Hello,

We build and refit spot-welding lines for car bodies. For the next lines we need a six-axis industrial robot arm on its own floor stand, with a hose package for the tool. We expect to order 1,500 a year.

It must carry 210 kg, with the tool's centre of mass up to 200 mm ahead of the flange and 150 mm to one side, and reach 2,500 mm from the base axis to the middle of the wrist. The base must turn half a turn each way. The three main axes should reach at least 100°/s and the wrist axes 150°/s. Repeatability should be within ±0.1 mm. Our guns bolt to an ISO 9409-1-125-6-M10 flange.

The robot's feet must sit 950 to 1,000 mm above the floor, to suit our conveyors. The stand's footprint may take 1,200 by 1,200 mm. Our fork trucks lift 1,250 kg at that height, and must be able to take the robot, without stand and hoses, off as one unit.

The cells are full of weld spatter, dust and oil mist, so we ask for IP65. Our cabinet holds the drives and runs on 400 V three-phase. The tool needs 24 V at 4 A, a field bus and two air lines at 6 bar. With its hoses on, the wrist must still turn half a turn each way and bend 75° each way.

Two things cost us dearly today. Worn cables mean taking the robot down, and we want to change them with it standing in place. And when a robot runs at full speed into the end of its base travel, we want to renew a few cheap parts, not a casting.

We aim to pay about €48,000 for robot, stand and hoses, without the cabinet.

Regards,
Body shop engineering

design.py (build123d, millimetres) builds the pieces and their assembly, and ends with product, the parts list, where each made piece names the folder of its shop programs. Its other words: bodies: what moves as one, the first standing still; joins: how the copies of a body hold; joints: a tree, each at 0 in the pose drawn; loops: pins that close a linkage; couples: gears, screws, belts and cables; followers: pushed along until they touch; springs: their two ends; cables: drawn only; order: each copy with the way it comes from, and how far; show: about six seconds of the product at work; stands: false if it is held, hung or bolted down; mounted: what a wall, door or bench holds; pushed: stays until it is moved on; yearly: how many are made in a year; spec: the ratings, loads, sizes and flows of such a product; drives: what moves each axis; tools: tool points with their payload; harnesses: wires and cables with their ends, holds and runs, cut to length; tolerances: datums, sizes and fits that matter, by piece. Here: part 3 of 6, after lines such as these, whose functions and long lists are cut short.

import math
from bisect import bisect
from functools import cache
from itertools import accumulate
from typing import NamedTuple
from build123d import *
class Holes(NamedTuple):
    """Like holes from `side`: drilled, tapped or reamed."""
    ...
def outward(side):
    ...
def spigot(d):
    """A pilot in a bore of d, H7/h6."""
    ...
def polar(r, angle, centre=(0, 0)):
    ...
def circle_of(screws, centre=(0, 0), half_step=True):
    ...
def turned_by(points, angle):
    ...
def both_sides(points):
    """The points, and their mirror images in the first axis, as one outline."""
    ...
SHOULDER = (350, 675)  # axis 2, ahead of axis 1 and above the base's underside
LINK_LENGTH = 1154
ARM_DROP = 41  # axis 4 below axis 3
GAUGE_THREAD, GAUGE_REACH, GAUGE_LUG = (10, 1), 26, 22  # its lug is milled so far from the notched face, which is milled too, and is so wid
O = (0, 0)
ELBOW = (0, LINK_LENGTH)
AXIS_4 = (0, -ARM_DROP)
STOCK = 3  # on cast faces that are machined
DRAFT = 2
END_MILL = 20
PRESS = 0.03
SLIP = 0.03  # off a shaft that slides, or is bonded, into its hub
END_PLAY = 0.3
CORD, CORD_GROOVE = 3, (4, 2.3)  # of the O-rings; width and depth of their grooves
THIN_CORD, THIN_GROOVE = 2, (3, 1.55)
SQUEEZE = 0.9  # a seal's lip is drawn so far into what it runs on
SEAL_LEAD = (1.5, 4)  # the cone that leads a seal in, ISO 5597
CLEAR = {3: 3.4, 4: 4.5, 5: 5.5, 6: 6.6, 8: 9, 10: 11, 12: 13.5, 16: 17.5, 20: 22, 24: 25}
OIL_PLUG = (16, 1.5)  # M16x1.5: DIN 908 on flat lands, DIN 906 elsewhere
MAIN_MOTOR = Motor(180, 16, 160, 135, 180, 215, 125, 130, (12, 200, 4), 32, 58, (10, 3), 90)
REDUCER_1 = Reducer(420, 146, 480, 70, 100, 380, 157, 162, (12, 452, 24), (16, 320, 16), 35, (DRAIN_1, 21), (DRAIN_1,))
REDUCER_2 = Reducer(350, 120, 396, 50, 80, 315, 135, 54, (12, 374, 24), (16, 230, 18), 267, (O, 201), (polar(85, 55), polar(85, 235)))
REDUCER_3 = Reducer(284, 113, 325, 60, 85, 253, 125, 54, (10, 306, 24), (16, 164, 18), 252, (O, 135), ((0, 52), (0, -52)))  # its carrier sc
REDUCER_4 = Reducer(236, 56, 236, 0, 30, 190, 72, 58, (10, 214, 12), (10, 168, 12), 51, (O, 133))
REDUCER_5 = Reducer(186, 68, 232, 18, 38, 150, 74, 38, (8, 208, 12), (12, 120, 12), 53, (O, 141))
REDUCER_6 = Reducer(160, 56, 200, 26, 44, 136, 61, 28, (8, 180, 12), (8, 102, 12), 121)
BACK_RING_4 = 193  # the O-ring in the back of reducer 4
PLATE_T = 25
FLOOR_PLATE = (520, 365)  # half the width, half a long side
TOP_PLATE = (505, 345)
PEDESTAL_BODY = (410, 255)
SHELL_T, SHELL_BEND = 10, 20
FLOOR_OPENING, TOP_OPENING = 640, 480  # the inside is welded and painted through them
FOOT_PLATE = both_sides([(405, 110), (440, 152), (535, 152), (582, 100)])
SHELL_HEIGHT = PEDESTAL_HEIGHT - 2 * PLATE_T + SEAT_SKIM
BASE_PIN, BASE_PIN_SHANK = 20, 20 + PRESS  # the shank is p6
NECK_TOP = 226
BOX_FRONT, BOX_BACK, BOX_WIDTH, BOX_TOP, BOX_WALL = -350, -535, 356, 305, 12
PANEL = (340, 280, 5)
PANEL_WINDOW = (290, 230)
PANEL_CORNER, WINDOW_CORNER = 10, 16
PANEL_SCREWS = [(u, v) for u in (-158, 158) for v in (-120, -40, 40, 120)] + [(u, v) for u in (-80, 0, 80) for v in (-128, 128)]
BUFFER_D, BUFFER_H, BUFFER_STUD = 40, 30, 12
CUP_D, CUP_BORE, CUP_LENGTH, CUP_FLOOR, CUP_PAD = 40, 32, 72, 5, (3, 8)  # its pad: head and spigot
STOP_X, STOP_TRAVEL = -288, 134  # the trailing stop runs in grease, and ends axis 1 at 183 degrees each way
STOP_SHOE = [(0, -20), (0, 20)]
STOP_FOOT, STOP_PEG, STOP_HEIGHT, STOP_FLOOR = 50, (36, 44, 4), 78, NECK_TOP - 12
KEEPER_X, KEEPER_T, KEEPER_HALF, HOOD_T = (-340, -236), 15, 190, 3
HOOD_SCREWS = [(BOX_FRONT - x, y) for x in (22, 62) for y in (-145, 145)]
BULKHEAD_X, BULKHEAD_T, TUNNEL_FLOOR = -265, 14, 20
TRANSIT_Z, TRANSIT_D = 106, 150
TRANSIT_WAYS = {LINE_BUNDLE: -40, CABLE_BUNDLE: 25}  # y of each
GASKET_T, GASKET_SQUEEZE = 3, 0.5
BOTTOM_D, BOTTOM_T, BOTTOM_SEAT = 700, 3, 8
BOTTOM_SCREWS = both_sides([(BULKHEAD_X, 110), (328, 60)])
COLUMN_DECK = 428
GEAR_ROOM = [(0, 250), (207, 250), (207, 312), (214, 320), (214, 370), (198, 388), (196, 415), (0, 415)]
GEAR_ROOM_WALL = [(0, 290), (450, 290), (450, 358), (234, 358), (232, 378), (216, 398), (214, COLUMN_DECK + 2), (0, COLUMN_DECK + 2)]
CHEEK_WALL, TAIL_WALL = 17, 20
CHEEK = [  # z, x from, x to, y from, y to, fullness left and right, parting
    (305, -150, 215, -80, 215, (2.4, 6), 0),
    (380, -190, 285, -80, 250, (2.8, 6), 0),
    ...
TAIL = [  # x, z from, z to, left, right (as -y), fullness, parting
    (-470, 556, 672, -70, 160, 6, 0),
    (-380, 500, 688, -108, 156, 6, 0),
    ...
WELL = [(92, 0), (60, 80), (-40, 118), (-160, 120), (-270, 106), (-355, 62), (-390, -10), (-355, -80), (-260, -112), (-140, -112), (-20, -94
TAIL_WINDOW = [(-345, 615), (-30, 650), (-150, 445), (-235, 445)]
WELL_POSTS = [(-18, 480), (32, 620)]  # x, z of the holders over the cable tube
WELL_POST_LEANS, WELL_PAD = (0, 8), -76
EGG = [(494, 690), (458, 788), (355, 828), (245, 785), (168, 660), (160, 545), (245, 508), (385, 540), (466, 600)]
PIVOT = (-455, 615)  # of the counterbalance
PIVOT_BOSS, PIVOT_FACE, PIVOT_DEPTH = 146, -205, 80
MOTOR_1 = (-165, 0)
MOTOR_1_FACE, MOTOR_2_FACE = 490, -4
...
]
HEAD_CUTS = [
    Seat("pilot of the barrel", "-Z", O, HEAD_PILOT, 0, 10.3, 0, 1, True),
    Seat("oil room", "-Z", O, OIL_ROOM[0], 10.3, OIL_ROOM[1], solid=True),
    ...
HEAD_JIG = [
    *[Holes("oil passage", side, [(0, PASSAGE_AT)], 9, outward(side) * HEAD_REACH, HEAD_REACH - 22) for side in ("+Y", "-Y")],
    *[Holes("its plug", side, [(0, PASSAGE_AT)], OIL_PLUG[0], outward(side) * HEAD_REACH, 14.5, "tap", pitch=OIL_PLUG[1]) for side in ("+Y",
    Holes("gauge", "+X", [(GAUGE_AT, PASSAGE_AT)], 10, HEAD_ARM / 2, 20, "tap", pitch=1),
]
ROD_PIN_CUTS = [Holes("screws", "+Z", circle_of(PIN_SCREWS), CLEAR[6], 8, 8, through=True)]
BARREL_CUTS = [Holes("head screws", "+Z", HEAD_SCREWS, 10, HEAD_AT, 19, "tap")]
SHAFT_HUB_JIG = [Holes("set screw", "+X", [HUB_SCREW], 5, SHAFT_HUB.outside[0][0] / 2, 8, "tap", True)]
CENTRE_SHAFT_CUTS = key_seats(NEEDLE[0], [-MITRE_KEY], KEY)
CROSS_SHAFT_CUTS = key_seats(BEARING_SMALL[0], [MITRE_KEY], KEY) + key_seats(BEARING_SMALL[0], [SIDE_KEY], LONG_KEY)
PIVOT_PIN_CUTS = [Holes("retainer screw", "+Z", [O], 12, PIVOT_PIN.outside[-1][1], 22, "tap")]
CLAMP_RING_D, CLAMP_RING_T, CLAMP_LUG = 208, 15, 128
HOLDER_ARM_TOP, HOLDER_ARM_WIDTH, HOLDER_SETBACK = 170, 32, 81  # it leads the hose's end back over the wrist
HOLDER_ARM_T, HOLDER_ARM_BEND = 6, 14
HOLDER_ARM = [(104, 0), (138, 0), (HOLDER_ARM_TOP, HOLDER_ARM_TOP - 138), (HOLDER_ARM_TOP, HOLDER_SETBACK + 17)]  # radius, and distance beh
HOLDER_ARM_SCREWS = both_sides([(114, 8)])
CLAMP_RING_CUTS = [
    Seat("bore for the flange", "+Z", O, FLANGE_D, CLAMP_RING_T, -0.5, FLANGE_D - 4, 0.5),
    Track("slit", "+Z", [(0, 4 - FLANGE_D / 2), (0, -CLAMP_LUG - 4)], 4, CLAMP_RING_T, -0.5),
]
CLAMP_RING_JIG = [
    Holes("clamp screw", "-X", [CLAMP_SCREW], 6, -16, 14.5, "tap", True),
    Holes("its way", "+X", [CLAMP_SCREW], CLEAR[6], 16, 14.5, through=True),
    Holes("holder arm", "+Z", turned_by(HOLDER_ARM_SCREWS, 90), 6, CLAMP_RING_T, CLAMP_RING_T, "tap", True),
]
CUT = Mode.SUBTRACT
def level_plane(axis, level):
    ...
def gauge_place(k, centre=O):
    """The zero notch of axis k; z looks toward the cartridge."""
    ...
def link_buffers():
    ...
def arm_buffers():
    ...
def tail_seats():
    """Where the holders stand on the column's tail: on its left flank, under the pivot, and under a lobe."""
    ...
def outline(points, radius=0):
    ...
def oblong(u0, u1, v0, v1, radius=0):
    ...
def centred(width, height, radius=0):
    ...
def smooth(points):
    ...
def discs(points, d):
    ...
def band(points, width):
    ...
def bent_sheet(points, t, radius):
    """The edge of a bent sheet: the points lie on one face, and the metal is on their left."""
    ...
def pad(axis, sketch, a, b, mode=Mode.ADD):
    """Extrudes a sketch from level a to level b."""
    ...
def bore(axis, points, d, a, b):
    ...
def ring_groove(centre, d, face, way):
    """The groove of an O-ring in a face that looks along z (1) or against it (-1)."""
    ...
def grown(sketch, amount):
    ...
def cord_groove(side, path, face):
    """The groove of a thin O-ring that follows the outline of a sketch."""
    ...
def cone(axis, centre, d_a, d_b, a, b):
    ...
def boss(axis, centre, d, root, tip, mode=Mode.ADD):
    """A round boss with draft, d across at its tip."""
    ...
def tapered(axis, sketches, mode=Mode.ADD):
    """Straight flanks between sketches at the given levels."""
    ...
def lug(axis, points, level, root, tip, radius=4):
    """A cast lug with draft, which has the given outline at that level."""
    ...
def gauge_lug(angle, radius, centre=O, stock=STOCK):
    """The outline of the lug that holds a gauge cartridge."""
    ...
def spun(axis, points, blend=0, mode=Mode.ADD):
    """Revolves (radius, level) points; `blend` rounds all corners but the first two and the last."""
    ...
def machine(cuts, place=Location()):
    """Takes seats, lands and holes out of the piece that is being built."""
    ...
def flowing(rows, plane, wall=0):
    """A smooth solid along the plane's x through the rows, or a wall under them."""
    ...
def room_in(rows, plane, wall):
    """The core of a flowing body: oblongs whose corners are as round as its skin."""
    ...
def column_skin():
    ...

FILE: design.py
@cache
def column_core():
    with BuildPart() as room:  # the hollow cheek, the well of motor 1 and their windows
        add(room_in(CHEEK[:-2], Plane.ZX, CHEEK_WALL))
        add(room_in(TAIL[:-2], Plane.XZ, TAIL_WALL))
        pad("Y", discs([PIVOT], PIVOT_BOSS - 20), -200, 200, CUT)
        pad("Z", smooth(WELL), COLUMN_DECK - 10, 900)
        pad("Y", smooth(EGG), 20, 290)
        pad("Y", outline(TAIL_WINDOW, 28), 40, 290)
        spun("Z", GEAR_ROOM_WALL, mode=CUT)
        add(cone("Y", SHOULDER, 250, 250, MOTOR_2_FACE + STOCK, -30), mode=CUT)
        pad("Y", discs([SHOULDER], SHOULDER_HUB + 20), DRAIN_2_FACE, -120, CUT)
        pad("Y", discs(SHOULDER_STOPS, ANVIL_D), -50, -120, CUT)
        pad("Z", discs([MOTOR_1], 160), 350, MOTOR_1_FACE, CUT)  # the seat of motor 1
        pad("Z", discs([MOTOR_1], 222), MOTOR_1_FACE - 34, MOTOR_1_FACE + STOCK, CUT)
        pad("Z", discs([O], SEAL_1[1] + 20), COLUMN_DECK - 10, SEAL_1_TOP, CUT)
        pad("Y", band(WELL_POSTS, 44), WELL_PAD, -140, CUT)
        spun("Z", GEAR_ROOM)
        pad("Z", discs([O], 130), 400, SEAL_1_TOP + 70)
        pad("Z", discs([MOTOR_1], 122), 400, MOTOR_1_FACE + 10)
        pad("Y", discs([SHOULDER], 122), -60, 10)
        pad("Y", discs([SHOULDER], REDUCER_2.body - 2 * STOCK), -41 - STOCK, SHOULDER_FACE - 10)
        pad("Y", discs([PIVOT], 78), PIVOT_FACE + PIVOT_DEPTH, 110)
        pad("Y", discs([PIVOT], PIN_D - 2 * STOCK), PIVOT_FACE - 10, 0)
    return room.part


def make_column():
    with BuildPart() as column:
        add(column_skin())
        add(column_core(), mode=CUT)
        machine(COLUMN_JIG + COLUMN_CUTS)
        machine(GAUGE_HOLE, gauge_place(2, SHOULDER))
        for seat in tail_seats():
            machine(HOLDER_HOLE, seat)
    return column.part


@cache
def link_shape(wall=0):
    return flowing(LINK if not wall else LINK[:-1], Plane.ZX, wall)


@cache
def link_skin():
    with BuildPart() as skin:
        add(link_shape())
        add(tapered("Y", {LINK_PARTING - 60: outline(ELBOW_RECESS, 30), -380: grown(outline(ELBOW_RECESS, 30), 4)}, Mode.PRIVATE) - link_shape(COVER_T), mode=CUT)
        for tip in LINK_NOSE_LEVELS:
            lug("Y", LINK_NOSE, LINK_PARTING, LINK_PARTING, tip, 12)
        add(cone("Y", O, LINK_HUB_2, LINK_HUB_2 - 6, LINK_PARTING, LINK_SKIRT_2))
        add(cone("Y", O, LINK_HUB_2, LINK_HUB_2 - 16, LINK_PARTING, LINK_FLOOR_2 - 6))
        add(cone("Y", ELBOW, LINK_HUB_3, LINK_HUB_3 - 4, LINK_PARTING + 5, LINK_SKIRT_3))
        root = (EAR[0] + 90, EAR[1] + 70)
        tapered("Y", {EAR_IN: band([EAR, root], EAR_D), LINK_PARTING: band([EAR, root], EAR_D + 4), EAR_OUT: band([EAR, root], EAR_D - 8)})
        for angle, hand, reach in LUGS:
            wedge = [(208, LUG_HALF), (reach, LUG_HALF), (reach, -10), (197, -75)]
            lug("Y", turned_by([(u, hand * v) for u, v in wedge], angle), LUG_LEVEL, LINK_PARTING, SHOULDER_FACE - 8)
        lug("Y", ELBOW_LUG, ELBOW_STOP_LEVEL, -178, ELBOW_FACE - 6, 8)
        tapered("Y", {-178: grown(outline(ELBOW_LUG, 8), 18), WEB_TIP: grown(outline(ELBOW_LUG, 8), -2)})  # the blend at its root
        for holder, level in LINK_HOLDERS.items():
            boss("Y", holder, 34, level + 14, level - STOCK)
        add(cone("Y", O, 400, 404, LINK_FACE_2 + 8, LINK_SKIRT_2 + 1), mode=CUT)
        add(cone("Y", ELBOW, 300, 304, LINK_FACE_3 + 8, LINK_SKIRT_3 + 1), mode=CUT)
        for centre, reducer, face in ((O, REDUCER_2, LINK_FACE_2), (ELBOW, REDUCER_3, LINK_FACE_3)):
            boss("Y", centre, reducer.carrier - 2 * STOCK, face + 9, face + STOCK, CUT)
    return skin.part


@cache
def link_core():
    with BuildPart() as core:
        add(room_in(LINK[1:-4], Plane.ZX, LINK_WALL))
        pad("Y", outline([(-95, 60), (95, 60), (220, 150), (220, 1000), (60, 1090), (-60, 1090), (-220, 1000), (-220, 240)]), -400, -100, Mode.INTERSECT)
        bore("Y", [O], LINK_HUB_2, LINK_FLOOR_2 - STOCK, -100)
        bore("Y", [ELBOW], LINK_HUB_3 + 6, LINK_FLOOR_3 - STOCK, -100)
        pad("Y", discs([O], POCKET_2), LINK_FLOOR_2 - STOCK, -370)
        pad("Y", discs([ELBOW], POCKET_3), LINK_FLOOR_3 - STOCK, -370)
        z, length, width = LINK_WINDOW
        pad("Y", band([(0, z - (length - width) / 2), (0, z + (length - width) / 2)], width), -280, -370)
        pad("Y", discs([CORE_HOLE], 44), -220, -160)
    return core.part


def clevis(mode):
    return pad("Y", outline(CLEVIS, 20), BALANCER_Y - CLEVIS_GAP / 2, BALANCER_Y + CLEVIS_GAP / 2, mode)


def make_link_arm():
    with BuildPart() as link:
        add(link_skin())
        add(link_core(), mode=CUT)
        clevis(CUT)
        machine(LINK_JIG + LINK_CUTS)
        for place in link_buffers():
            machine(BUFFER_HOLE, place)
        for place in (gauge_place(2), gauge_place(3, ELBOW)):
            machine(GAUGE_NOTCH, place)
    return link.part


def stop_web():
    """The outline of the web between the buffers of axis 3; its waist holds the gauge cartridge."""
    angle, radius, level = GAUGE_3
    inner, outer, waist = ELBOW_LUG_RADIUS - 25, ELBOW_LUG_RADIUS + 25, radius + GAUGE_REACH + STOCK + (ELBOW_STOP_LEVEL - level) * math.tan(math.radians(DRAFT))
    lower, upper = [turned_by([(inner, -hand * BUFFER_H), (outer, -hand * BUFFER_H), (outer - 6, -hand * (BUFFER_H + 28))], tip) for tip, hand in ELBOW_STOPS]
    return [*lower, *turned_by([(waist, -16), (waist, 16)], angle), *upper[::-1], *[polar(inner, angle + a) for a in (9, -9)]]

@cache
def arm_skin():
    with BuildPart() as skin:
        add(flowing(ARM, Plane.XZ))
        add(tapered("Y", {-5: band(ARM_CREASE, 12), -125: band(ARM_CREASE, 5)}, Mode.PRIVATE) & flowing(ARM, Plane.XZ, -2))
        lug("Y", [(ENTRY[0] + x, ENTRY[1] + z) for x, z in both_sides([(side * (SOCKET_PLATE[0] / 2 + 2), SOCKET_PLATE[1] / 2 + 2) for side in (1, -1)])], ENTRY_FACE, 60, ENTRY_FACE + STOCK, 8)
        boss("Y", O, ARM_HUB, -10, ELBOW_FACE - STOCK)
        tapered("Y", {40: oblong(-99, 99, -99, 99, 36), MOTOR_3_FACE + STOCK: oblong(-96, 96, -96, 96, 36)})
        lug("Y", stop_web(), ELBOW_STOP_LEVEL, -1, WEB_TIP)
        boss("Y", *ARM_CROWN, -62, ELBOW_FACE + 2)
        for point in SIDE_BOSSES:
            boss("Y", point, SIDE_BOSS_D, 90, SIDE_FACE)
        for x, top, half in [*[(x, TRAY_Z, 52) for x in TRAY_PADS], (BRACKET_PAD, BRACKET_Z, 40)]:
            pad("Z", band([(x, 18 - half), (x, half - 18)], 36), 40, top)
    return skin.part


@cache
def arm_core():
    with BuildPart() as core:
        add(room_in(ARM, Plane.XZ, ARM_WALL))
        pad("Y", oblong(ARM_BACK + 24, ARM_FRONT - ARM_RING, -250, 250), -150, 150, Mode.INTERSECT)
        add(cone("Y", O, REDUCER_3.body + 26, ARM_HUB + 14, ELBOW_BACK, -110), mode=CUT)  # the metal round the oil room of reducer 3
        pad("Y", oblong(-94, 94, -94, 94, 30), MOTOR_3_FACE - 30, 120, CUT)
        pad("Z", discs([DRAIN_3], 30), DRAIN_3_FACE, -REDUCER_3.body / 2, CUT)
        pad("Y", discs([O], 122), 40, MOTOR_3_FACE + 10)
        pad("Y", discs([O], 44), -60, 0)
        pad("Y", discs([O], REDUCER_3.body - 2 * STOCK), ELBOW_FLOOR - STOCK, ELBOW_FACE - 10)
        pad("Y", band(ENTRY_SLOT, ENTRY_WIDTH), 40, ENTRY_FACE + 10)
        pad("X", oblong(-90, -40, -ARM_DROP - 20, 20 - ARM_DROP, 5), 285, 400)  # room for the plug of motor 6
        pad("X", discs(WRIST_MOTORS, 88), ARM_BACK - 10, ARM_BACK + 30)
        pad("X", discs([AXIS_4], ARM_MOUTH - 2 * STOCK), ARM_FRONT - ARM_RING - 14, ARM_FRONT + 10)
    return core.part


def make_arm():
    with BuildPart() as arm:
        add(arm_skin())
        add(arm_core(), mode=CUT)
        machine(ARM_JIG + ARM_CUTS)
        for place in arm_buffers():
            machine(BUFFER_HOLE, place)
        machine(GAUGE_HOLE, gauge_place(3))
    return arm.part


@cache
def wrist_body_skin():
    with BuildPart() as skin:
        pad("X", discs([O], BODY_FLANGE), BODY_BACK - 5 - STOCK, BODY_FLANGE_FRONT + 9)
        pad("Y", outline([*both_sides([(BODY_FLANGE_FRONT + STOCK, 100), (BODY_BACK - 20, 100)]), (BODY_FLANGE_FRONT + STOCK + 3, 0)]), -100, 100, Mode.INTERSECT)  # draft
        add(flowing(NECK, Plane.XY))
        pad("Y", discs([O], TONGUE_D), -TONGUE_HALF - STOCK, TONGUE_HALF + STOCK)
        for side in (1, -1):
            boss("Z", WRIST_BUFFER_AT, WRIST_BUFFER[0] + 2, side * 44, side * WRIST_BUFFER_SEAT)
        _, radius, level = GAUGE_5
        pad("X", outline([(44, -14), (level + 9, -11), (level + 11, 0), (level + 9, 11), (44, 14)], 2), -radius - 4, -radius - GAUGE_REACH - STOCK)
    return skin.part


@cache
def wrist_body_core():
    with BuildPart() as core:
        pad("X", discs([O], NECK_BORE), BODY_BACK - 20, -21)
        pad("Y", discs([O], BEVEL_ROOM - 2 * STOCK), -28, TONGUE_HALF + 10)
        pad("Y", discs([O], CARTRIDGE_SEAT - 2 * STOCK), -TONGUE_HALF - 10, 0)
    return core.part


def make_wrist_body():
    with BuildPart() as body:
        add(wrist_body_skin())
        add(wrist_body_core(), mode=CUT)
        machine(BODY_CUTS + BODY_JIG)
        machine(GAUGE_HOLE, gauge_place(5))
        pad("X", discs([O], BODY_FLANGE + 10) - discs([O], spigot(BODY_PILOT)), BODY_BACK - 10, BODY_BACK, CUT)
        pad("X", discs([O], BODY_FLANGE + 10) - discs([O], BODY_LAND), BODY_FLANGE_FRONT, BODY_FLANGE_FRONT + 10, CUT)  # land for the screw heads
    return body.part


@cache
def swing_skin():
    with BuildPart() as skin:
        spun("Y", [(0, ROUND_LOBE_FACE + STOCK), (REDUCER_5.flange / 2 + STOCK, ROUND_LOBE_FACE + STOCK), (REDUCER_5.flange / 2 + STOCK, LOBE_IN), (0, LOBE_IN)], 6)
        pad("Y", smooth(OVAL), -LOBE_IN, OVAL_FACE - STOCK)
        spun("X", NOSE)
        pad("Y", outline(BRIDGE, 8), OVAL_FLOOR, ROUND_LOBE_FACE - 2)
    return skin.part


@cache
def swing_core():
    with BuildPart() as core:
        pad("Y", discs([O], REDUCER_5.body - 2 * STOCK), LOBE_IN - 1, ROUND_LOBE_FACE + 10)
        pad("Y", discs([O], SEAL_5[1] - 2 * STOCK), -LOBE_IN + 10, OVAL_FACE - 10)
        pad("Y", discs([O], BEARING_LOBE[1] - 2 * STOCK), LOBE_BEARING_Y - STOCK, OVAL_FACE - 10)
        pad("Y", band(CROSS_SHAFTS, SIDE_ROOM - 2 * STOCK), OVAL_FLOOR - STOCK, OVAL_FACE - 10)
        pad("Y", discs(CROSS_SHAFTS[1:], CARTRIDGE_SEAT - 2 * STOCK), 0, OVAL_FACE)
        pad("Y", discs(CROSS_SHAFTS[1:], CARTRIDGE_SEAT + 4), 0, -28)  # room for the mitre gears
        pad("X", discs([O], CARTRIDGE_SEAT + 6), CROSS_SHAFTS[1][0], NOSE_FACE)
        pad("X", discs([O], REDUCER_6.body - 2 * STOCK), REDUCER_6_BACK - 1 + STOCK, NOSE_FACE + 10)
    return core.part


def make_swing_housing():
    with BuildPart() as housing:
        add(swing_skin())
        add(swing_core(), mode=CUT)
        machine(SWING_CUTS + SWING_JIG)
        machine(GAUGE_NOTCH, gauge_place(5))
    return housing.part


# ---- Plates and sheet
def octagon(half, side):
    return [p for angle in (0, 90, 180, 270) for p in turned_by([(half, -side), (half, side)], angle)]


def make_floor_plate():
    with BuildPart() as plate:
        pad("Z", outline(octagon(*FLOOR_PLATE), 20), 0, PLATE_T)
        bore("Z", [O], FLOOR_OPENING, 0, PLATE_T)
        machine(FLOOR_PLATE_CUTS)
    return plate.part


def make_top_plate():
    with BuildPart() as plate:
        pad("Z", outline(octagon(*TOP_PLATE), 20), 0, PLATE_T)
        bore("Z", [O], TOP_OPENING, 0, PLATE_T)
        machine(TOP_PLATE_CUTS + TOP_PLATE_SEATS)
    return plate.part


def make_pedestal_shell():
    with BuildPart() as shell:
        with BuildSketch():
            add(outline(octagon(*PEDESTAL_BODY), SHELL_BEND + SHELL_T))
            offset(amount=-SHELL_T, mode=CUT)
            add(oblong(-500, 500, -500, 0), mode=CUT)
        extrude(amount=SHELL_HEIGHT)
    return shell.part


def make_foot_plate():
    with BuildPart() as plate:
        pad("Z", outline(FOOT_PLATE, 20), 0, PLATE_T)
        machine(FOOT_PLATE_CUTS)
    return plate.part


def make_stop_keeper():
    with BuildPart() as keeper:
        with BuildSketch():
            add(oblong(*KEEPER_X, -KEEPER_HALF, KEEPER_HALF, 10))
            with Locations((STOP_X, 0)):
                RectangleRounded(STOP_PEG[0] + 1.5, STOP_PEG[1] + 2 * STOP_TRAVEL, STOP_PEG[2], mode=CUT)
        extrude(amount=KEEPER_T)
        machine(KEEPER_CUTS)
    return keeper.part


def make_stop_hood():
    with BuildPart() as hood:
        with BuildSketch():
            add(oblong(BOX_FRONT - 90, -235, -PANEL[0] / 2, PANEL[0] / 2, 10))
            Circle(272, mode=CUT)
            add(discs(HOOD_SCREWS, CLEAR[6]), mode=CUT)
        extrude(amount=HOOD_T)
    return hood.part


def make_connector_panel():
    with BuildPart() as panel:
        with BuildSketch():
            RectangleRounded(*PANEL[:2], PANEL_CORNER)
            for centre, size in CONNECTORS.items():
                with Locations(centre):
                    RectangleRounded(size[0] + 1, size[1] + 1, 2, mode=CUT)
            add(discs(PANEL_SCREWS, CLEAR[6]), mode=CUT)
            add(discs([EARTH_STUD], CLEAR[8]), mode=CUT)
        extrude(amount=PANEL[2])
        machine(PANEL_CUTS)
    return panel.part


def make_panel_gasket():
    with BuildPart() as gasket:
        with BuildSketch():
            RectangleRounded(*PANEL[:2], PANEL_CORNER)
            RectangleRounded(*PANEL_WINDOW, WINDOW_CORNER, mode=CUT)
            add(discs(PANEL_SCREWS, CLEAR[6]), mode=CUT)
        extrude(amount=GASKET_T)
    return gasket.part


def make_bottom_sheet():
    with BuildPart() as sheet:
        pad("Z", discs([O], BOTTOM_D), 0, BOTTOM_T)
        bore("Z", BOTTOM_SCREWS, CLEAR[6], 0, BOTTOM_T)
    return sheet.part


def make_socket_plate():
    with BuildPart() as plate:
        pad("Z", centred(*SOCKET_PLATE[:2], SOCKET_CORNER), 0, SOCKET_PLATE[2])
        machine(SOCKET_PLATE_CUTS)
    return plate.part


def make_socket_gasket():
    with BuildPart() as gasket:
        with BuildSketch():
            RectangleRounded(*SOCKET_PLATE[:2], SOCKET_CORNER)
            RectangleRounded(*SOCKET_WINDOW, mode=CUT)
            add(discs(ENTRY_SCREWS, CLEAR[5]), mode=CUT)
        extrude(amount=GASKET_T)
    return gasket.part


def make_hose_arm():
    with BuildPart() as arm:
        pad("Y", bent_sheet(HOSE_ARM, ARM_SHEET, ARM_BEND), -HOSE_ARM_WIDTH / 2, HOSE_ARM_WIDTH / 2)
        bore("Z", HOSE_ARM_SCREWS, CLEAR[8], HOSE_PAD_TOP, HOSE_PAD_TOP + ARM_SHEET)
        bore("Z", [(r, 0) for r in HOSE_ARM_HOLDERS], CLEAR[10], HOSE_ARM_TOP - ARM_SHEET, HOSE_ARM_TOP)
    return arm.part


def make_holder_arm():
    with BuildPart() as arm:
        pad("Y", bent_sheet(HOLDER_ARM, HOLDER_ARM_T, HOLDER_ARM_BEND), -HOLDER_ARM_WIDTH / 2, HOLDER_ARM_WIDTH / 2)
        bore("Z", HOLDER_ARM_SCREWS, CLEAR[6], 0, HOLDER_ARM_T)
        bore("X", [(0, HOLDER_SETBACK)], CLEAR[10], HOLDER_ARM_TOP - HOLDER_ARM_T, HOLDER_ARM_TOP)
    return arm.part


def make_retainer():
    with BuildPart() as retainer:
        pad("Z", discs([O], RETAINER_D), 0, RETAINER_T)
        bore("Z", [O], CLEAR[12], 0, RETAINER_T)
    return retainer.part


def make_tray():
    with BuildPart() as tray:
        pad("Z", outline(BOX_OUTLINE, BOX_CORNER), 0, TRAY_T)
        bore("Z", TRAY_SCREWS, CLEAR[8], 0, TRAY_T)
        bore("Z", [*LID_SCREWS, STOP_POST], CLEAR[6], 0, TRAY_T)
        bore("Z", [OUTLET, INLET, *TRAY_HOLDERS], CLEAR[10], 0, TRAY_T)
    return tray.part


def make_hose_bracket():
    with BuildPart() as bracket:
        pad("Y", bent_sheet(BRACKET, BRACKET_T, BRACKET_BEND), *BRACKET_SIDES)
        bore("X", [AXIS_4], SADDLE_D, BRACKET_FRONT, BRACKET_FRONT + BRACKET_T)
        bore("Z", BRACKET_SCREWS, CLEAR[8], BRACKET_Z, BRACKET_Z + BRACKET_T)
        bore("Z", BRACKET_HOLDERS, CLEAR[10], BRACKET_Z, BRACKET_Z + BRACKET_T)
    return bracket.part


def make_side_plate():
    with BuildPart() as plate:
        pad("Z", outline(SIDE_PLATE, 8), 0, SIDE_T)
        bore("Z", SIDE_BOSSES, CLEAR[8], 0, SIDE_T)
        bore("Z", JUNCTION_SCREWS, CLEAR[6], 0, SIDE_T)
        bore("Z", [HOSE_PLUG], PLUG_THREAD[0] + 1, 0, SIDE_T)
    return plate.part


def make_side_rail():
    with BuildPart() as rail:
        pad("Z", oblong(*SIDE_RAIL, 4), 0, RAIL_T)
        bore("Z", SIDE_BOSSES, CLEAR[8], 0, RAIL_T)
    return rail.part


def clamp_outline():
    with BuildSketch() as sketch:
        Circle(CLAMP_RING_D / 2)
        add(oblong(-16, 16, -CLAMP_LUG, CLAMP_LUG))
        fillet([v for v in sketch.vertices() if abs(v.Y) > 1], 4)
    return sketch.sketch


def make_clamp_ring():
    with BuildPart() as ring:
        pad("Z", clamp_outline(), 0, CLAMP_RING_T)
        machine(CLAMP_RING_JIG + CLAMP_RING_CUTS)
    return ring.part


def make_converter_board():
    with BuildPart() as board:
        pad("Z", centred(*BOARD[:2]), 0, BOARD[2])
        bore("Z", BOARD_SCREWS, 3.2, 0, BOARD[2])
    return board.part


# ---- Turned pieces and gears
def contour(start, steps, edge, way, leads=()):
    """(radius, z) along a row of steps, with a chamfer on each edge that stands out, but in a bore only at its ends; way is 1 outside and -1 in a bore."""
    points, z = [], start
    for k, (d, end) in enumerate(steps):
        for level, along, other in ((z, 1, k - 1), (end, -1, k + 1)):
            rise = way * (d - steps[other][0]) / 2 if 0 <= other < len(steps) else 99
            blind = way < 0 and 0 <= other < len(steps)
            if d and rise > 1.5 * edge and not blind:
                deep, long = SEAL_LEAD if (d, level) in leads else (edge, edge)
                points += [(d / 2 - way * deep, level), (d / 2, level + along * long)][::along]
            else:
                points.append((d / 2, level + along * (abs(rise) < 0.05) * (rise < 0)))  # a taper leads onto a press seat
        z = end
    return points


def turn(piece):
    """Revolves a turned piece into the part that is being built."""
    inside = piece.inside or [(0, piece.outside[-1][1])]
    spun("Z", contour(piece.start, piece.outside, piece.edge, 1, piece.leads) + contour(piece.start, inside, min(piece.edge, 1), -1, piece.leads)[::-1])
    for d, a, b in piece.grooves:
        pad("Z", discs([O], d + 12) - discs([O], d), a, b, CUT)
    for d, a, b in piece.reliefs:
        bore("Z", [O], d, a, b)


def flank(module, teeth, backlash):
    """(radius, half the gap's angle) up an involute flank of 20 degrees."""
    base, pressure = module * teeth / 2 * math.cos(math.radians(20)), math.radians(20)
    radii = [module * (teeth / 2 + k) for k in (-1.25, -0.6, -0.2, 0.3, 0.7, 1.15)]
    rolls = [math.acos(min(1, base / r)) for r in radii]
    return [(r, (math.pi / 2 + backlash / module) / teeth + math.tan(a) - a - math.tan(pressure) + pressure) for r, a in zip(radii, rolls)]


def tooth_gap(module, teeth, backlash=BACKLASH):
    """One gap of a spur gear, on +x."""
    side = [polar(r, math.degrees(a)) for r, a in flank(module, teeth, backlash)]
    other = [(u, -v) for u, v in side]
    with BuildSketch() as gap:
        with BuildLine():
            Spline(*side[1:])
            Spline(*other[1:])
            Polyline(side[1], side[0], other[0], other[1])
            Line(side[-1], other[-1])
        make_face()
    return gap.sketch


def cut_teeth(module, teeth, a, b, backlash=BACKLASH):
    gap = pad("Z", tooth_gap(module, teeth, backlash), a, b, Mode.PRIVATE)
    with PolarLocations(0, teeth, 180 / teeth):
        add(gap, mode=CUT)


def spline_hole(module, teeth):
    """The outline of an inner spline; a tooth of its shaft lies on +x."""
    side = [(r, math.degrees(a)) for r, a in flank(module, teeth, 0)[1::2]]
    rib = [(r, -a) for r, a in side[::-1]] + side
    return [polar(r, (2 * k + 1) * 180 / teeth + a) for k in range(teeth) for r, a in rib]


def keyway(d, key, a, b):
    pad("Z", oblong(0, d / 2 + key[1] + 0.3, -key[0] / 2, key[0] / 2), a, b, CUT)


def turned_piece(piece, cuts=()):
    with BuildPart() as part:
        turn(piece)
        machine(cuts)
    return part.part


def motor_pinion(piece, module, teeth):
    with BuildPart() as pinion:
        turn(piece)
        cut_teeth(module, teeth, piece.outside[-2][1], piece.outside[-1][1])
        keyway(MAIN_MOTOR.shaft, MAIN_MOTOR.key, piece.start, MAIN_KEYWAY)
    return pinion.part


def input_pinion(piece):
    with BuildPart() as pinion:
        turn(piece)
        cut_teeth(*INPUT_GEARS[:2], piece.outside[3][1], piece.outside[4][1])
        cut_teeth(*MOTOR_SPLINE, piece.start, piece.outside[0][1], SPLINE_PLAY)
    return pinion.part


def make_cable_tube():
    return turned_piece(CABLE_TUBE)


def stop_tiers():
    """Outline and top of the trailing stop's foot and of its peg."""
    return [(band(STOP_SHOE, STOP_FOOT - END_PLAY), NECK_TOP - STOP_FLOOR - END_PLAY), (centred(*STOP_PEG), STOP_HEIGHT)]


def make_trailing_stop():
    with BuildPart() as stop:
        for sketch, top in stop_tiers():
            pad("Z", sketch, 0, top)
    return stop.part


def stop_lug_tiers():
    """Outline and height of the stop lug's foot, of its nose and of its key."""
    (reach, width, height), (inner, outer, spread, foot), (root, half) = STOP_LUG, STOP_LUG_FOOT, STOP_LUG_ROOT
    with BuildSketch() as plan:
        Circle(outer)
        add(outline([O, polar(2 * outer, -spread), polar(2 * outer, spread)]), mode=Mode.INTERSECT)
        add(outline(both_sides([polar(inner - 10, 21), polar(outer, 21), (root, half - 10), (root, width / 2), (reach, width / 2)])))
        Circle(inner, mode=CUT)
        fillet([v for v in plan.vertices() if math.dist((v.X, abs(v.Y)), (root, width / 2)) < 1e-6], END_MILL / 2)
        fillet([v for v in plan.vertices() if abs(v.Y) > 2.5 * half or v.X > reach - 1], 4)
    return [(plan.sketch, foot), (plan.sketch & oblong(0, reach, -half, half), height), (oblong(inner, outer, (END_PLAY - width) / 2, (width - END_PLAY) / 2, 5), -STOP_KEY_DEPTH)]


def make_stop_lug():
    with BuildPart() as part:
        for sketch, top in stop_lug_tiers():
            pad("Z", sketch, 0, top)
        machine(STOP_LUG_JIG)
    return part.part


def make_crush_cup():
    return turned_piece(CRUSH_CUP)


def make_centre_gear():
    with BuildPart() as gear:
        turn(CENTRE_GEAR)
        machine(CENTRE_GEAR_CUTS)
        cut_teeth(*GEARS_1[::2], 0, CENTRE_GEAR.outside[0][1])
    return gear.part


def make_pinion_1():
    return motor_pinion(PINION_1, *GEARS_1[:2])


def make_input_shaft_2():
    return motor_pinion(INPUT_SHAFT_2, *SPLINE[:2])


def make_input_shaft_3():
    return motor_pinion(INPUT_SHAFT_3, *SPLINE[:2])


def make_shaft_tube():
    return turned_piece(SHAFT_TUBE)


def make_shaft_hub():
    with BuildPart() as hub:
        turn(SHAFT_HUB)
        machine(SHAFT_HUB_JIG)
        pad("Z", outline(spline_hole(*MOTOR_SPLINE)), 0, BLIND_SPLINE, CUT)
    return hub.part


def make_motor_plate():
    return turned_piece(MOTOR_PLATE, MOTOR_PLATE_JIG + MOTOR_PLATE_CUTS)


def case_cord_path():
    """Round the gears, inside the screws."""
    with BuildSketch() as path:
        Circle(CASE_BORE / 2 + 3.5)
        add(discs(PINIONS, PINION_RELIEF + 7))
        fillet([v for v in path.vertices() if abs(v.Y) > SHAFT_OFFSET], 6)
    return path.sketch


def make_gear_case():
    with BuildPart() as case:
        turn(GEAR_CASE)
        machine(GEAR_CASE_CUTS + GEAR_CASE_JIG)
        cord_groove("-Z", case_cord_path(), CASE_BACK)
    return case.part


def make_pinion_4():
    return input_pinion(PINION_4)


def make_pinion_5():
    return input_pinion(PINION_5)


def make_gear_4():
    with BuildPart() as gear:
        turn(GEAR_4)
        machine(GEAR_4_CUTS)
        cut_teeth(*INPUT_GEARS[::2], *GEARS_4)
    return gear.part


def make_gear_5():
    with BuildPart() as gear:
        turn(GEAR_5)
        pad("Z", outline(spline_hole(*TUBE_SPLINE)), TUBE_TAIL, GEAR_5_FRONT, CUT)
        cut_teeth(*INPUT_GEARS[::2], *GEARS_5)
    return gear.part


def make_bearing_sleeve():
    return turned_piece(SLEEVE)


def make_tube_shaft():
    with BuildPart() as shaft:
        turn(TUBE_SHAFT)
        for ends in TUBE_SPLINES:
            cut_teeth(*TUBE_SPLINE, *ends, SPLINE_PLAY)
    return shaft.part

def make_centre_shaft():
    with BuildPart() as shaft:
        turn(CENTRE_SHAFT)
        machine(CENTRE_SHAFT_CUTS)
        pad("Z", outline(spline_hole(*MOTOR_SPLINE)), CENTRE_SHAFT.start, CENTRE_SHAFT.start + BLIND_SPLINE, CUT)
    return shaft.part


def make_cartridge():
    return turned_piece(CARTRIDGE)


def make_cross_shaft():
    return turned_piece(CROSS_SHAFT, CROSS_SHAFT_CUTS)


def make_side_gear():
    with BuildPart() as gear:
        turn(SIDE_WHEEL)
        keyway(BEARING_SMALL[0], SMALL_KEY, SIDE_WHEEL.start, SIDE_WHEEL.outside[-1][1])
        cut_teeth(*SIDE_GEAR, *SIDE_TEETH)
    return gear.part


def make_idler():
    with BuildPart() as gear:
        turn(IDLER)
        cut_teeth(*SIDE_GEAR, *SIDE_TEETH)
    return gear.part


def make_idler_pin():
    return turned_piece(IDLER_PIN)


def make_round_cover():
    return turned_piece(ROUND_COVER, ROUND_COVER_CUTS)


def oval_cover_shape(stock):
    """The cover's body, with `stock` on its sealing face."""
    shrunk = [(35 + (x - 35) * 0.975, z * 0.96) for x, z in OVAL]
    tapered("Y", {OVAL_FACE: smooth(OVAL), OVAL_FACE - OVAL_COVER_T: smooth(shrunk)})
    if stock:
        tapered("Y", {OVAL_FACE: smooth(OVAL), OVAL_FACE + stock: smooth(shrunk)})


def cover_cord_path():
    """Round the gears and the way for the lobe bearing, inside the screws."""
    with BuildSketch() as path:
        add(band(CROSS_SHAFTS, SIDE_ROOM + 6))
        Circle(LOBE_WAY / 2 + 3)
        fillet([v for v in path.vertices() if 0 < v.X < LOBE_WAY / 2 and abs(v.Y) > SIDE_ROOM / 2], 12)
    return path.sketch


def make_oval_cover():
    with BuildPart() as cover:
        oval_cover_shape(0)
        machine(OVAL_COVER_CUTS)
        cord_groove("+Y", cover_cord_path(), OVAL_FACE)
    return cover.part


def make_tool_flange():
    return turned_piece(TOOL_FLANGE, TOOL_FLANGE_CUTS)


# ---- Counterbalance
def eye_outline(across, neck):
    with BuildSketch() as sketch:
        Circle(across / 2)
        add(oblong(0, EYE_NECK, -neck / 2, neck / 2))
        fillet([v for v in sketch.vertices() if 1 < v.X < EYE_NECK - 1], 12)
    return sketch.sketch


def grease_way(across):
    return [Holes("grease way", "+X", [O], 3, across / 2, (across - EYE_BEARING[1]) / 2, through=True), Holes("grease nipple", "+X", [O], 6, across / 2, 8, "tap")]


def eye(across, neck, nipple):
    with BuildPart() as part:
        pad("Z", eye_outline(across, neck), -EYE_WIDTH / 2, EYE_WIDTH / 2)
        machine(EYE_CUTS + EYE_JIG)
        machine(grease_way(across), Rot(0, 0, nipple))
    return part.part


def make_cylinder_eye():
    return eye(*CYLINDER_EYE)


def make_rod_eye():
    return eye(*ROD_EYE)


def head_outline():
    with BuildSketch() as sketch:
        Circle(HEAD_D / 2)
        Rectangle(HEAD_ARM, 2 * HEAD_REACH)
        fillet([v for v in sketch.vertices() if abs(v.Y) > 1], 12)
    return sketch.sketch


def make_cylinder_head():
    with BuildPart() as head:
        pad("Z", head_outline(), 0, HEAD_T)
        pad("Z", discs([O], GLAND_D), HEAD_T, GLAND_END)
        machine(HEAD_CUTS + HEAD_JIG)
    return head.part


def make_barrel():
    return turned_piece(BARREL, BARREL_CUTS)


def make_barrel_end():
    return turned_piece(BARREL_END, BARREL_END_CUTS)


def make_piston_rod():
    return turned_piece(ROD)


def make_piston():
    return turned_piece(PISTON)


def make_pivot_pin():
    return turned_piece(PIVOT_PIN, PIVOT_PIN_CUTS)


def make_rod_pin():
    return turned_piece(ROD_PIN, ROD_PIN_CUTS)


# ---- Moulded pieces
def cover_outline(centre, pocket):
    return discs([centre], pocket - 2 * COVER_GAP) & oblong(-200, 200, COVER_HEM, 2 * LINK_LENGTH)


def tower(point, floor):
    return cone("Y", point, 20, 25, floor, floor - 150)


def tower_pin(point, floor):
    return cone("Y", point, 14, 19, floor - COVER_T, floor - 160).fuse(cone("Y", point, CLEAR[6], CLEAR[6], floor, floor - 2 * COVER_T))


def link_cover(centre, pocket, towers, floor):
    """A piece of the link arm's skin, standing on two hollow towers."""
    with BuildPart() as cover:
        pad("Y", cover_outline(centre, pocket), LINK_FLOOR_2 - 10, -400)
        add(link_shape(COVER_T), mode=CUT)
        add([tower(p, floor) for p in towers])
        add(link_shape(), mode=Mode.INTERSECT)
        fillet([edge for edge in cover.edges() for x, z in towers if (edge @ 0.5).Y < floor - 1 and math.hypot((edge @ 0.5).X - x, (edge @ 0.5).Z - z) < 14], COVER_T / 2)  # the towers' roots
        add([tower_pin(p, floor) for p in towers], mode=CUT)
    return cover.part


def make_shoulder_cover():
    return link_cover(O, POCKET_2, TOWERS_2, LINK_FLOOR_2)


def make_elbow_cover():
    return link_cover(ELBOW, POCKET_3, TOWERS_3, LINK_FLOOR_3)


def lid_body(wall):
    """The lid's outside; with a wall, the room under it."""
    with BuildPart() as body:
        with BuildSketch() as plan:
            add(outline(BOX_OUTLINE, BOX_CORNER))
            if wall:
                offset(amount=-wall)
        extrude(amount=LID_HEIGHT - wall, taper=LID_DRAFT)
        chamfer(body.edges().group_by(Axis.Z)[-1], 12 - 0.6 * wall)
        x, top = LID_COLLAR + wall, LID_HEIGHT - wall
        front = pad("Y", outline([(x - 20, 0), (x + 100, 0), (x + 100, top + 5), (x, top + 5)]), BOX_Y - 250, BOX_Y + 250, Mode.PRIVATE)
        add(extrude(plan.sketch, top, taper=LID_DRAFT, mode=Mode.PRIVATE) & front)
        if wall:
            fillet([edge for edge in body.edges() if edge.bounding_box().min.Z > wall and not edge.is_interior], LID_BLEND)
    return body.part


def lid_gates():
    """The two notches by which the hose goes in and out."""
    with BuildPart() as gates:
        for (x, y), d, z in ((OUTLET, HOSE_D + 10, HOSE_STAND), (INLET, HARNESS_D + 6, HARNESS_STAND)):
            pad("X", outline([(y - d / 2 - 4, -40), (y + d / 2 + 4, -40), (y + d / 2, z + d / 2), (y - d / 2, z + d / 2)], d / 2 - 2), x, x + 50)
    return gates.part


def make_lid():
    with BuildPart() as lid:
        add(lid_body(0))
        add(lid_body(LID_WALL), mode=CUT)
        add(lid_gates(), mode=CUT)
        for point in LID_SCREWS:
            add(cone("Z", point, 8.4, 8.8, LID_POST, LID_HEIGHT - 1))
            add(cone("Z", point, 3.4, 3.1, LID_POST, LID_HEIGHT - 0.7 * LID_WALL), mode=CUT)
    return lid.part


def make_retractor_spring():
    wire, outside = RETRACTOR_SPRING[:2]
    return plain_ring(outside - 2 * wire, outside, SPRING_ENDS[1] - SPRING_ENDS[0])


# ---- Bought parts
CAP_HEAD = {3: (5.5, 2.5), 4: (7, 3), 5: (8.5, 4), 6: (10, 5), 8: (13, 6), 10: (16, 8), 12: (18, 10), 16: (24, 14)}  # ISO 4762: head, key
HEX_HEAD = {8: (13, 5.3), 12: (18, 7.5), 16: (24, 10), 24: (36, 15)}  # ISO 4017: across flats, height
NUT = {8: (13, 6.8), 10: (16, 8.4)}  # ISO 4032


def hexagon(flats):
    return outline([polar(flats / math.sqrt(3), 60 * k) for k in range(6)])


@cache
def cap_screw(d, length):
    head, key = CAP_HEAD[d]
    with BuildPart() as screw:
        spun("Z", [(0, -length), (0.42 * d, -length), (d / 2, 0.08 * d - length), (d / 2, 0), (head / 2, 0), (head / 2, 0.9 * d), (head / 2 - 0.1 * d, d), (0, d)])
        pad("Z", hexagon(key), 0.45 * d, d, CUT)
    return screw.part


@cache
def hexagon_bolt(d, length):
    with BuildPart() as bolt:
        pad("Z", hexagon(HEX_HEAD[d][0]), 0, HEX_HEAD[d][1])
        pad("Z", discs([O], d), -length, 0)
    return bolt.part


def make_button_screw():
    with BuildPart() as screw:  # ISO 7380 M6x12
        spun("Z", [(0, -12), (3, -12), (3, 0), (5.25, 0), (5.25, 0.5), (4.4, 1.8), (2.4, 3.3), (0, 3.3)])
        pad("Z", hexagon(4), 1.2, 3.3, CUT)
    return screw.part


def make_set_screw():
    with BuildPart() as screw:  # ISO 4026 M5x5
        spun("Z", [(0, 0), (1.75, 0), (2.5, 0.75), (2.5, 5), (0, 5)])
        pad("Z", hexagon(2.5), 3, 5, CUT)
    return screw.part


def nut(d, insert=0):
    flats, height = NUT[d]
    with BuildPart() as part:
        pad("Z", hexagon(flats), 0, height)
        if insert:
            pad("Z", discs([O], flats - 1), height, height + insert)
        bore("Z", [O], d, 0, height + insert)
    return part.part


def make_barrel_nut():
    d, width = LOCK_NUT
    with BuildPart() as part:
        spun("Z", [(CAP_THREAD / 2, 0), (CAP_D / 2, 0), (d / 2, 2.5), (d / 2, width), (CAP_THREAD / 2, width)])
        with BuildSketch():
            with PolarLocations(d / 2, 4):
                Rectangle(7, 8)
        extrude(amount=width, mode=CUT)
    return part.part


def circlip(groove, thickness, width, ear):
    r = groove / 2
    with BuildPart() as clip:
        with BuildSketch():
            with Locations((0, 0.2 * width)):
                Circle(r + 0.8 * width)
            add(oblong(-1.3 * ear, 1.3 * ear, -r - ear, 0))
            Circle(r + ear, mode=Mode.INTERSECT)
            Circle(r, mode=CUT)
            add(oblong(-0.4 * ear, 0.4 * ear, -r - ear - 1, 0), mode=CUT)
            add(discs([(side * 0.85 * ear, -r - 0.35 * ear) for side in (1, -1)], 0.4 * ear), mode=CUT)
        extrude(amount=thickness)
    return clip.part


@cache
def plain_ring(inside, outside, width):
    """A washer, bush, seal or needle bearing."""
    with BuildPart() as ring:
        pad("Z", discs([O], outside), 0, width)
        if inside:
            bore("Z", [O], inside, 0, width)
    return ring.part


def ball_row(bearing, play=0):
    """The balls in their cage, as one ring."""
    d, outside, width = bearing
    ball = 0.14 * (outside - d) + play
    with BuildPart() as balls:
        spun("Z", [((d + outside) / 4 + r, width / 2 + z) for r, z in octagon(ball, 0.4 * ball)])
    return balls.part


def inner_ring(bearing):
    d, outside, width = bearing
    with BuildPart() as ring:
        add(plain_ring(d, d + 0.34 * (outside - d), width))
        add(ball_row(bearing, 0.02), mode=CUT)
    return ring.part


def outer_ring(bearing, with_balls=True):
    d, outside, width = bearing
    with BuildPart() as ring:
        add(plain_ring(outside - 0.34 * (outside - d), outside, width))
        add(ball_row(bearing), mode=Mode.ADD if with_balls else CUT)
    return ring.part


def needle_cup():
    d, outside, width = NEEDLE
    with BuildPart() as cup:
        add(plain_ring(d + 1, outside + PRESS, width))
        bore("Z", [O], outside - 2, 1, width - 1)
    return cup.part


def needle_cage():
    d, outside, width = NEEDLE
    with BuildPart() as cage:
        pad("Z", discs([O], outside - 2.02) - discs([O], d + 0.03), 1.1, width - 1.1)
    return cage.part


def shaft_seal(d, outside, width):
    wall = 2 if width > 4 else 1
    lip = (d - SQUEEZE * wall) / 2
    with BuildPart() as seal:
        spun("Z", [(d / 2 + 1, 0), (outside / 2, 0), (outside / 2, width), (outside / 2 - wall, width), (outside / 2 - wall, wall), (d / 2 + wall + 1, wall), (d / 2 + wall, width - 1), (lip, width - 1), (lip, width - 2)])
    return seal.part


def make_back_up_ring():
    with BuildPart() as ring:
        add(plain_ring(HEAD_PILOT - 3, HEAD_PILOT, BACK_UP_T))
        pad("X", band([(-3, -0.5), (3, BACK_UP_T + 0.5)], 0.3), 0, HEAD_PILOT, CUT)  # its scarf cut
    return ring.part


def make_rod_seal():
    inner, outer, width = ROD_D / 2, ROD_SEAL[1] / 2, ROD_SEAL[2]
    with BuildPart() as seal:  # a U-cup, open toward the oil
        spun("Z", [(inner - SQUEEZE, 1), (inner + 1, 0), (inner + 2.5, width / 2), (outer - 1.5, 0), (outer, 0), (outer, width), (inner + 0.3, width), (inner + 0.3, width / 2)])
    return seal.part


def o_ring(inside, cord):
    with BuildPart() as ring:
        Torus((inside + cord) / 2, cord / 2)
    return ring.part


def laid_ring(side, path, face):
    """A thin O-ring as it lies in its groove."""
    wire = level_plane(side[1], face - outward(side) * (THIN_GROOVE[1] - THIN_CORD / 2)) * path.wire()
    with BuildPart() as ring:
        sweep(Plane(wire @ 0, z_dir=wire % 0) * discs([O], THIN_CORD), wire)
    return ring.part


def make_stop_buffer():
    with BuildPart() as buffer:
        pad("Z", discs([O], BUFFER_D), 0, BUFFER_H)
        fillet(buffer.edges().group_by(Axis.Z)[-1], 3)
        pad("Z", discs([O], 10), -BUFFER_STUD, 0)
    return buffer.part


def make_cup_pad():
    head, length = CUP_PAD
    with BuildPart() as part:
        pad("Z", discs([O], CUP_D), 0, head)
        fillet(part.edges().group_by(Axis.Z)[-1], 2)
        pad("Z", discs([O], CUP_BORE), -length, 0)
    return part.part


def make_gauge_cartridge():
    with BuildPart() as cartridge:  # the probe, screwed on in place of the cap, pushes the pin out
        pad("Z", discs([O], 3), 1, 4)
        pad("Z", discs([O], GAUGE_THREAD[0]), 4, GAUGE_REACH)
        pad("Z", hexagon(13), GAUGE_REACH, GAUGE_REACH + 5)
        pad("Z", discs([O], 12), GAUGE_REACH + 5, GAUGE_REACH + 13)
    return cartridge.part


def make_wrist_buffer():
    with BuildPart() as buffer:
        pad("Z", discs([O], WRIST_BUFFER[0]), 0, WRIST_BUFFER[1])
        fillet(buffer.edges().group_by(Axis.Z)[-1], 1.5)
        pad("Z", discs([O], 5), -5, 0)
    return buffer.part


def make_tie_mount():
    width, height = TIE_MOUNT
    with BuildPart() as mount:
        pad("Z", centred(width, width, 2), 0, 2)
        pad("Z", centred(9, 9, 1), 2, height)
        pad("Y", oblong(-2.5, 2.5, 2, 3.5), -width, width, CUT)
    return mount.part


def make_anchor():
    with BuildPart() as anchor:
        pad("Z", discs([O], 20), -PLATE_T, 42)
        pad("Z", discs([O], 56), 0, 6)
        pad("Z", hexagon(30), 6, 30)
    return anchor.part


def make_lid_post():
    with BuildPart() as post:
        pad("Z", hexagon(10), 0, LID_POST)
        pad("Z", discs([O], 4), LID_POST, LID_POST + 11)
        bore("Z", [O], 6, 0, 14)
    return post.part


def make_stop_post():
    with BuildPart() as post:
        pad("Z", hexagon(10), 0, 70)
        bore("Z", [O], 6, 0, 14)
    return post.part


def make_oil_plug():
    with BuildPart() as plug:
        pad("Z", discs([O], OIL_PLUG[0]), -12, 0)
        pad("Z", discs([O], 21), 0, 3)
        pad("Z", hexagon(8), -4, 3, CUT)
    return plug.part


def make_taper_plug():
    with BuildPart() as plug:
        pad("Z", discs([O], OIL_PLUG[0]), -10, 0)
        pad("Z", hexagon(8), -5, 0, CUT)
    return plug.part


def port_fitting(d, height):
    with BuildPart() as fitting:
        pad("Z", discs([O], OIL_PLUG[0]), -12, 0)
        pad("Z", hexagon(22), 0, 8)
        pad("Z", discs([O], d), 8, height)
    return fitting.part


def make_breather():
    with BuildPart() as breather:
        pad("Z", discs([O], BREATHER_THREAD[0]), -7, 0)
        pad("Z", hexagon(12), 0, 8)
        spun("Z", [(0, 8), (11, 8), (11, 26), (8, 30), (0, 30)])
        bore("Z", [O], 5, -7, 20)
    return breather.part


def make_grease_nipple():
    with BuildPart() as nipple:  # DIN 71412 A M6
        pad("Z", discs([O], 6), -5.5, 0)
        pad("Z", hexagon(7), 0, 3)
        spun("Z", [(0, 3), (2.5, 3), (2.2, 6), (3.25, 7.5), (2, 10), (0, 10)])
    return nipple.part


def base_pin(width):
    """A locating pin with a tapered nose; above its shank it is `width` along the line between the two pins."""
    r, shank = BASE_PIN / 2, BASE_PIN_SHANK / 2
    with BuildPart() as pin:
        spun("Z", [(0, 0), (r - 1, 0), (shank, 1), (shank, PLATE_T), (r - 0.02, PLATE_T), (r - 0.02, 48), (r - 3, 60), (0, 60)])
        if width < BASE_PIN:
            for side in (1, -1):
                pad("Z", oblong(side * width / 2, side * BASE_PIN, -r, r), PLATE_T, 60, CUT)
    return pin.part


def sword_dowel(d, length, shank):
    """Its shank is s6, and tight in any H7 hole. Its head is a diamond, which bears on two narrow lands and leaves 0.075 of room each way along x."""
    with BuildPart() as dowel:
        pad("Z", discs([O], d + PRESS), 0, shank)
        pad("Z", discs([O], d - SLIP), shank, length)
        ends = dowel.edges().filter_by(GeomType.CIRCLE).sort_by(Axis.Z)
        chamfer([ends[0], ends[-1]], 0.8)
        for side in (1, -1):
            pad("Z", outline([(side * 0.3 * d, 0), *both_sides([(side * DOWEL_LAND / 2, d / 2), (side * d, d / 2)])]), shank, length, CUT)
    return dowel.part


def make_cable_transit():
    with BuildPart() as seal:
        pad("X", discs([O], TRANSIT_D), -HOLDER_WIDTH / 2, HOLDER_WIDTH / 2)
        pad("X", discs([O], TRANSIT_D + 8), -HOLDER_WIDTH / 2, -BULKHEAD_T / 2)
        for bundle, y in TRANSIT_WAYS.items():
            bore("X", [(y, 0)], bundle, -HOLDER_WIDTH, HOLDER_WIDTH)
    return seal.part


def make_toothed_washer():
    inside, outside, t = TOOTHED_WASHER
    with BuildPart() as washer:
        with BuildSketch():
            Circle(outside / 2)
            Circle(inside / 2, mode=CUT)
            with PolarLocations(outside / 2, 8):
                Rectangle(3, 2, mode=CUT)
        extrude(amount=t)
    return washer.part


def make_standoff():
    with BuildPart() as standoff:
        pad("Z", hexagon(5.5), 0, BOARD_LIFT)
        pad("Z", discs([O], 3), -PANEL[2], 0)
        bore("Z", [O], 3, BOARD_LIFT - 7, BOARD_LIFT)
    return standoff.part


def parallel_key(width, length):
    with BuildPart() as key:
        pad("X", band([(0, (width - length) / 2), (0, (length - width) / 2)], width), 0, width)
    return key.part


def cornered(flats, diagonal):
    """A square with its corners cut."""
    return outline(octagon(flats / 2, diagonal / math.sqrt(2) - flats / 2), 2)


def motor_ring(motor):
    """Mean diameter of the O-ring in the flange."""
    return motor.spigot + 11


def motor_stator(motor):
    thread, circle, _ = motor.screws
    with BuildPart() as stator:
        pad("Z", cornered(motor.flange, circle + 2.5 * thread), -motor.flange_t, 0)
        pad("Z", cornered(motor.body, circle - 2 * thread), -motor.stator_end, -motor.flange_t)
        pad("Z", discs([O], spigot(motor.spigot)), 0, 3)
        skin = cornered(motor.body, circle - 2 * thread)
        for seam in (motor.flange_t + 18, motor.stator_end - 28):  # of the end shields
            pad("Z", grown(skin, 1) - grown(skin, -1), -seam, -seam - 2, CUT)
        bore("Z", circle_of(motor.screws), CLEAR[thread], -motor.flange_t, 0)
        ring_groove(O, motor_ring(motor), 0, 1)
        bore("Z", [O], motor.rotor + 2, 14 - motor.stator_end, -24)
        bore("Z", [O], motor.shaft + 6.05, -motor.stator_end, 3)
    return stator.part


def motor_brake(motor):
    with BuildPart() as brake:
        pad("Z", cornered(motor.body, motor.screws[1] - 2 * motor.screws[0]), -motor.brake_end, -motor.stator_end)
        chamfer(brake.edges().group_by(Axis.Z)[0] + brake.edges().group_by(Axis.Z)[-1], 1.2)
        ties = circle_of((0, motor.screws[1] - 2 * motor.screws[0] - 18, 4))
        pad("Z", discs(ties, 10), -motor.brake_end - 5, -motor.brake_end)  # heads of the tie screws
        pad("Z", Sketch() + [Pos(*p) * hexagon(5) for p in ties], -motor.brake_end - 5, -motor.brake_end - 2, CUT)
        bore("Z", [O], motor.rotor + 2, -motor.stator_end - 14, -motor.stator_end)
        bore("Z", [O], motor.shaft + 8, -motor.brake_end, -motor.stator_end)
        bore("X", [(0, power_socket_at(motor))], 20, motor.body / 2 - 8, motor.body / 2)
    return brake.part


def motor_resolver(motor):
    with BuildPart() as cap:
        pad("Z", cornered(motor.cap, motor.cap + 4), -motor.length, -motor.brake_end)
        chamfer(cap.edges().group_by(Axis.Z)[0], 1.5)
        bore("Z", [O], 52, 6 - motor.length, -motor.brake_end)
        bore("Z", [O], 24, -motor.length, 1.5 - motor.length)  # the release cap
        bore("X", [(0, resolver_socket_at(motor))], 16, motor.cap / 2 - 8, motor.cap / 2)
    return cap.part


def motor_rotor(motor):
    with BuildPart() as rotor:
        pad("Z", discs([O], motor.shaft + 6), 10 - motor.length, 3)
        pad("Z", discs([O], motor.shaft - 0.02), 3, motor.shaft_length)
        pad("Z", discs([O], motor.rotor), 14.1 - motor.stator_end, -24.1)  # magnets
        pad("Z", discs([O], motor.rotor), -motor.stator_end - 12, -motor.stator_end - 4)  # brake disc
        pad("Z", discs([O], 48), 10 - motor.length, -motor.brake_end - 3)  # resolver rotor
        if motor.key:
            pad("Z", oblong(0, motor.shaft / 2 + motor.key[1], -motor.key[0] / 2, motor.key[0] / 2), 8, motor.shaft_length - 8)
            bore("Z", [O], 8, motor.shaft_length - 22, motor.shaft_length)
        else:
            cut_teeth(*MOTOR_SPLINE, motor.shaft_length - SPLINE_LENGTH, motor.shaft_length, SPLINE_PLAY)
    return rotor.part


def power_socket_at(motor):
    return -(motor.stator_end + motor.brake_end) / 2


def resolver_socket_at(motor):
    return -(motor.brake_end + motor.length) / 2


def angle_socket(thread, d):
    """It stands on z = 0 and can be turned; its mouth looks along +x."""
    with BuildPart() as socket:
        pad("Z", discs([O], thread), -7, 0)
        pad("Z", centred(d, d, 4), 0, d + 5)
        pad("X", discs([(0, d / 2 + 4)], d - 3), 0, SOCKET_MOUTH)
    return socket.part


def race_of(reducer):
    """Outside diameter and width of the main bearings, and where each of the two starts."""
    width = round(reducer.case_length / 7)
    return min(reducer.body, reducer.case_screws[1] - 2 * reducer.case_screws[0]) - 14, width, (width, reducer.case_length - 2 * width)


def case_rings(reducer):
    """Diameter of the grooves round the case's pilots, and where their middles lie."""
    places = [reducer.flange_from - 8] * (reducer is not REDUCER_4) + [reducer.flange_to + 8] * (reducer is REDUCER_5)
    return reducer.body - 5, places


def reducer_case(reducer):
    race, width, (first, second) = race_of(reducer)
    thread = reducer.case_screws[0]
    with BuildPart() as case:
        pad("Z", discs([O], spigot(reducer.body) if reducer.body < reducer.flange else reducer.body), 0, reducer.case_length)
        pad("Z", discs([O], reducer.flange), reducer.flange_from, reducer.flange_to)
        bore("Z", [O], race, 0, first + width)
        bore("Z", [O], race - 22, 0, second)  # the ring of rollers
        bore("Z", [O], race, second, reducer.case_length)
        bore("Z", circle_of(reducer.case_screws), CLEAR[thread], reducer.flange_from, reducer.flange_to)
        floor, places = case_rings(reducer)
        for z in places:
            pad("Z", discs([O], reducer.body) - discs([O], floor), z - CORD_GROOVE[0] / 2, z + CORD_GROOVE[0] / 2, CUT)
        if reducer is REDUCER_4:
            ring_groove(O, BACK_RING_4, 0, -1)
            scallops = Sketch() + [band([(x, y), (1.2 * x, 1.2 * y)], CAP_HEAD[thread][0] + 1) for x, y in circle_of(reducer.case_screws)]
            pad("Z", scallops, reducer.flange_to, reducer.case_length, CUT)
            pad("Z", discs([O], race + 2) - discs([O], 96), 0, 1.5)
            pad("Z", discs([O], spigot(BODY_PILOT)) - discs([O], 96), -5, 0)
            pad("Z", outline(gauge_lug(90, reducer.carrier / 2, stock=0), 2), reducer.case_length - 10, reducer.length + 3)
            machine(GAUGE_HOLE, gauge_place(4))
        if reducer is REDUCER_1:
            bore("Z", circle_of((0, reducer.flange + 8, reducer.case_screws[2]), half_step=False), 32, reducer.flange_from, reducer.flange_to)  # scallops between the screws
            machine(GAUGE_NOTCH, AT_1.inverse() * gauge_place(1))
        if reducer is REDUCER_6:
            middle = (reducer.flange_from + reducer.flange_to) / 2
            pad("Z", discs([O], reducer.flange + 2) - discs([O], reducer.flange - 3), middle - 1, middle + 1, CUT)
            bore("Z", [(-reducer.flange / 2, 0)], 2, middle, reducer.flange_to)  # the zero mark
        if reducer is REDUCER_5:  # a spider carries the tail of the input shaft
            spider = discs([O], 34) + [band([O, polar(race / 2, SPIDER_ANGLE + a)], 8) for a in (0, 90, 180, 270)]
            pad("Z", spider - discs([O], 20.05), -4, 0)
    return case.part


def main_bearing(reducer):
    race, width, _ = race_of(reducer)
    return plain_ring(race - 25.95, race, width)


def output_seal(reducer):
    race, width, _ = race_of(reducer)
    return shaft_seal(race - 16, race, width - 1)
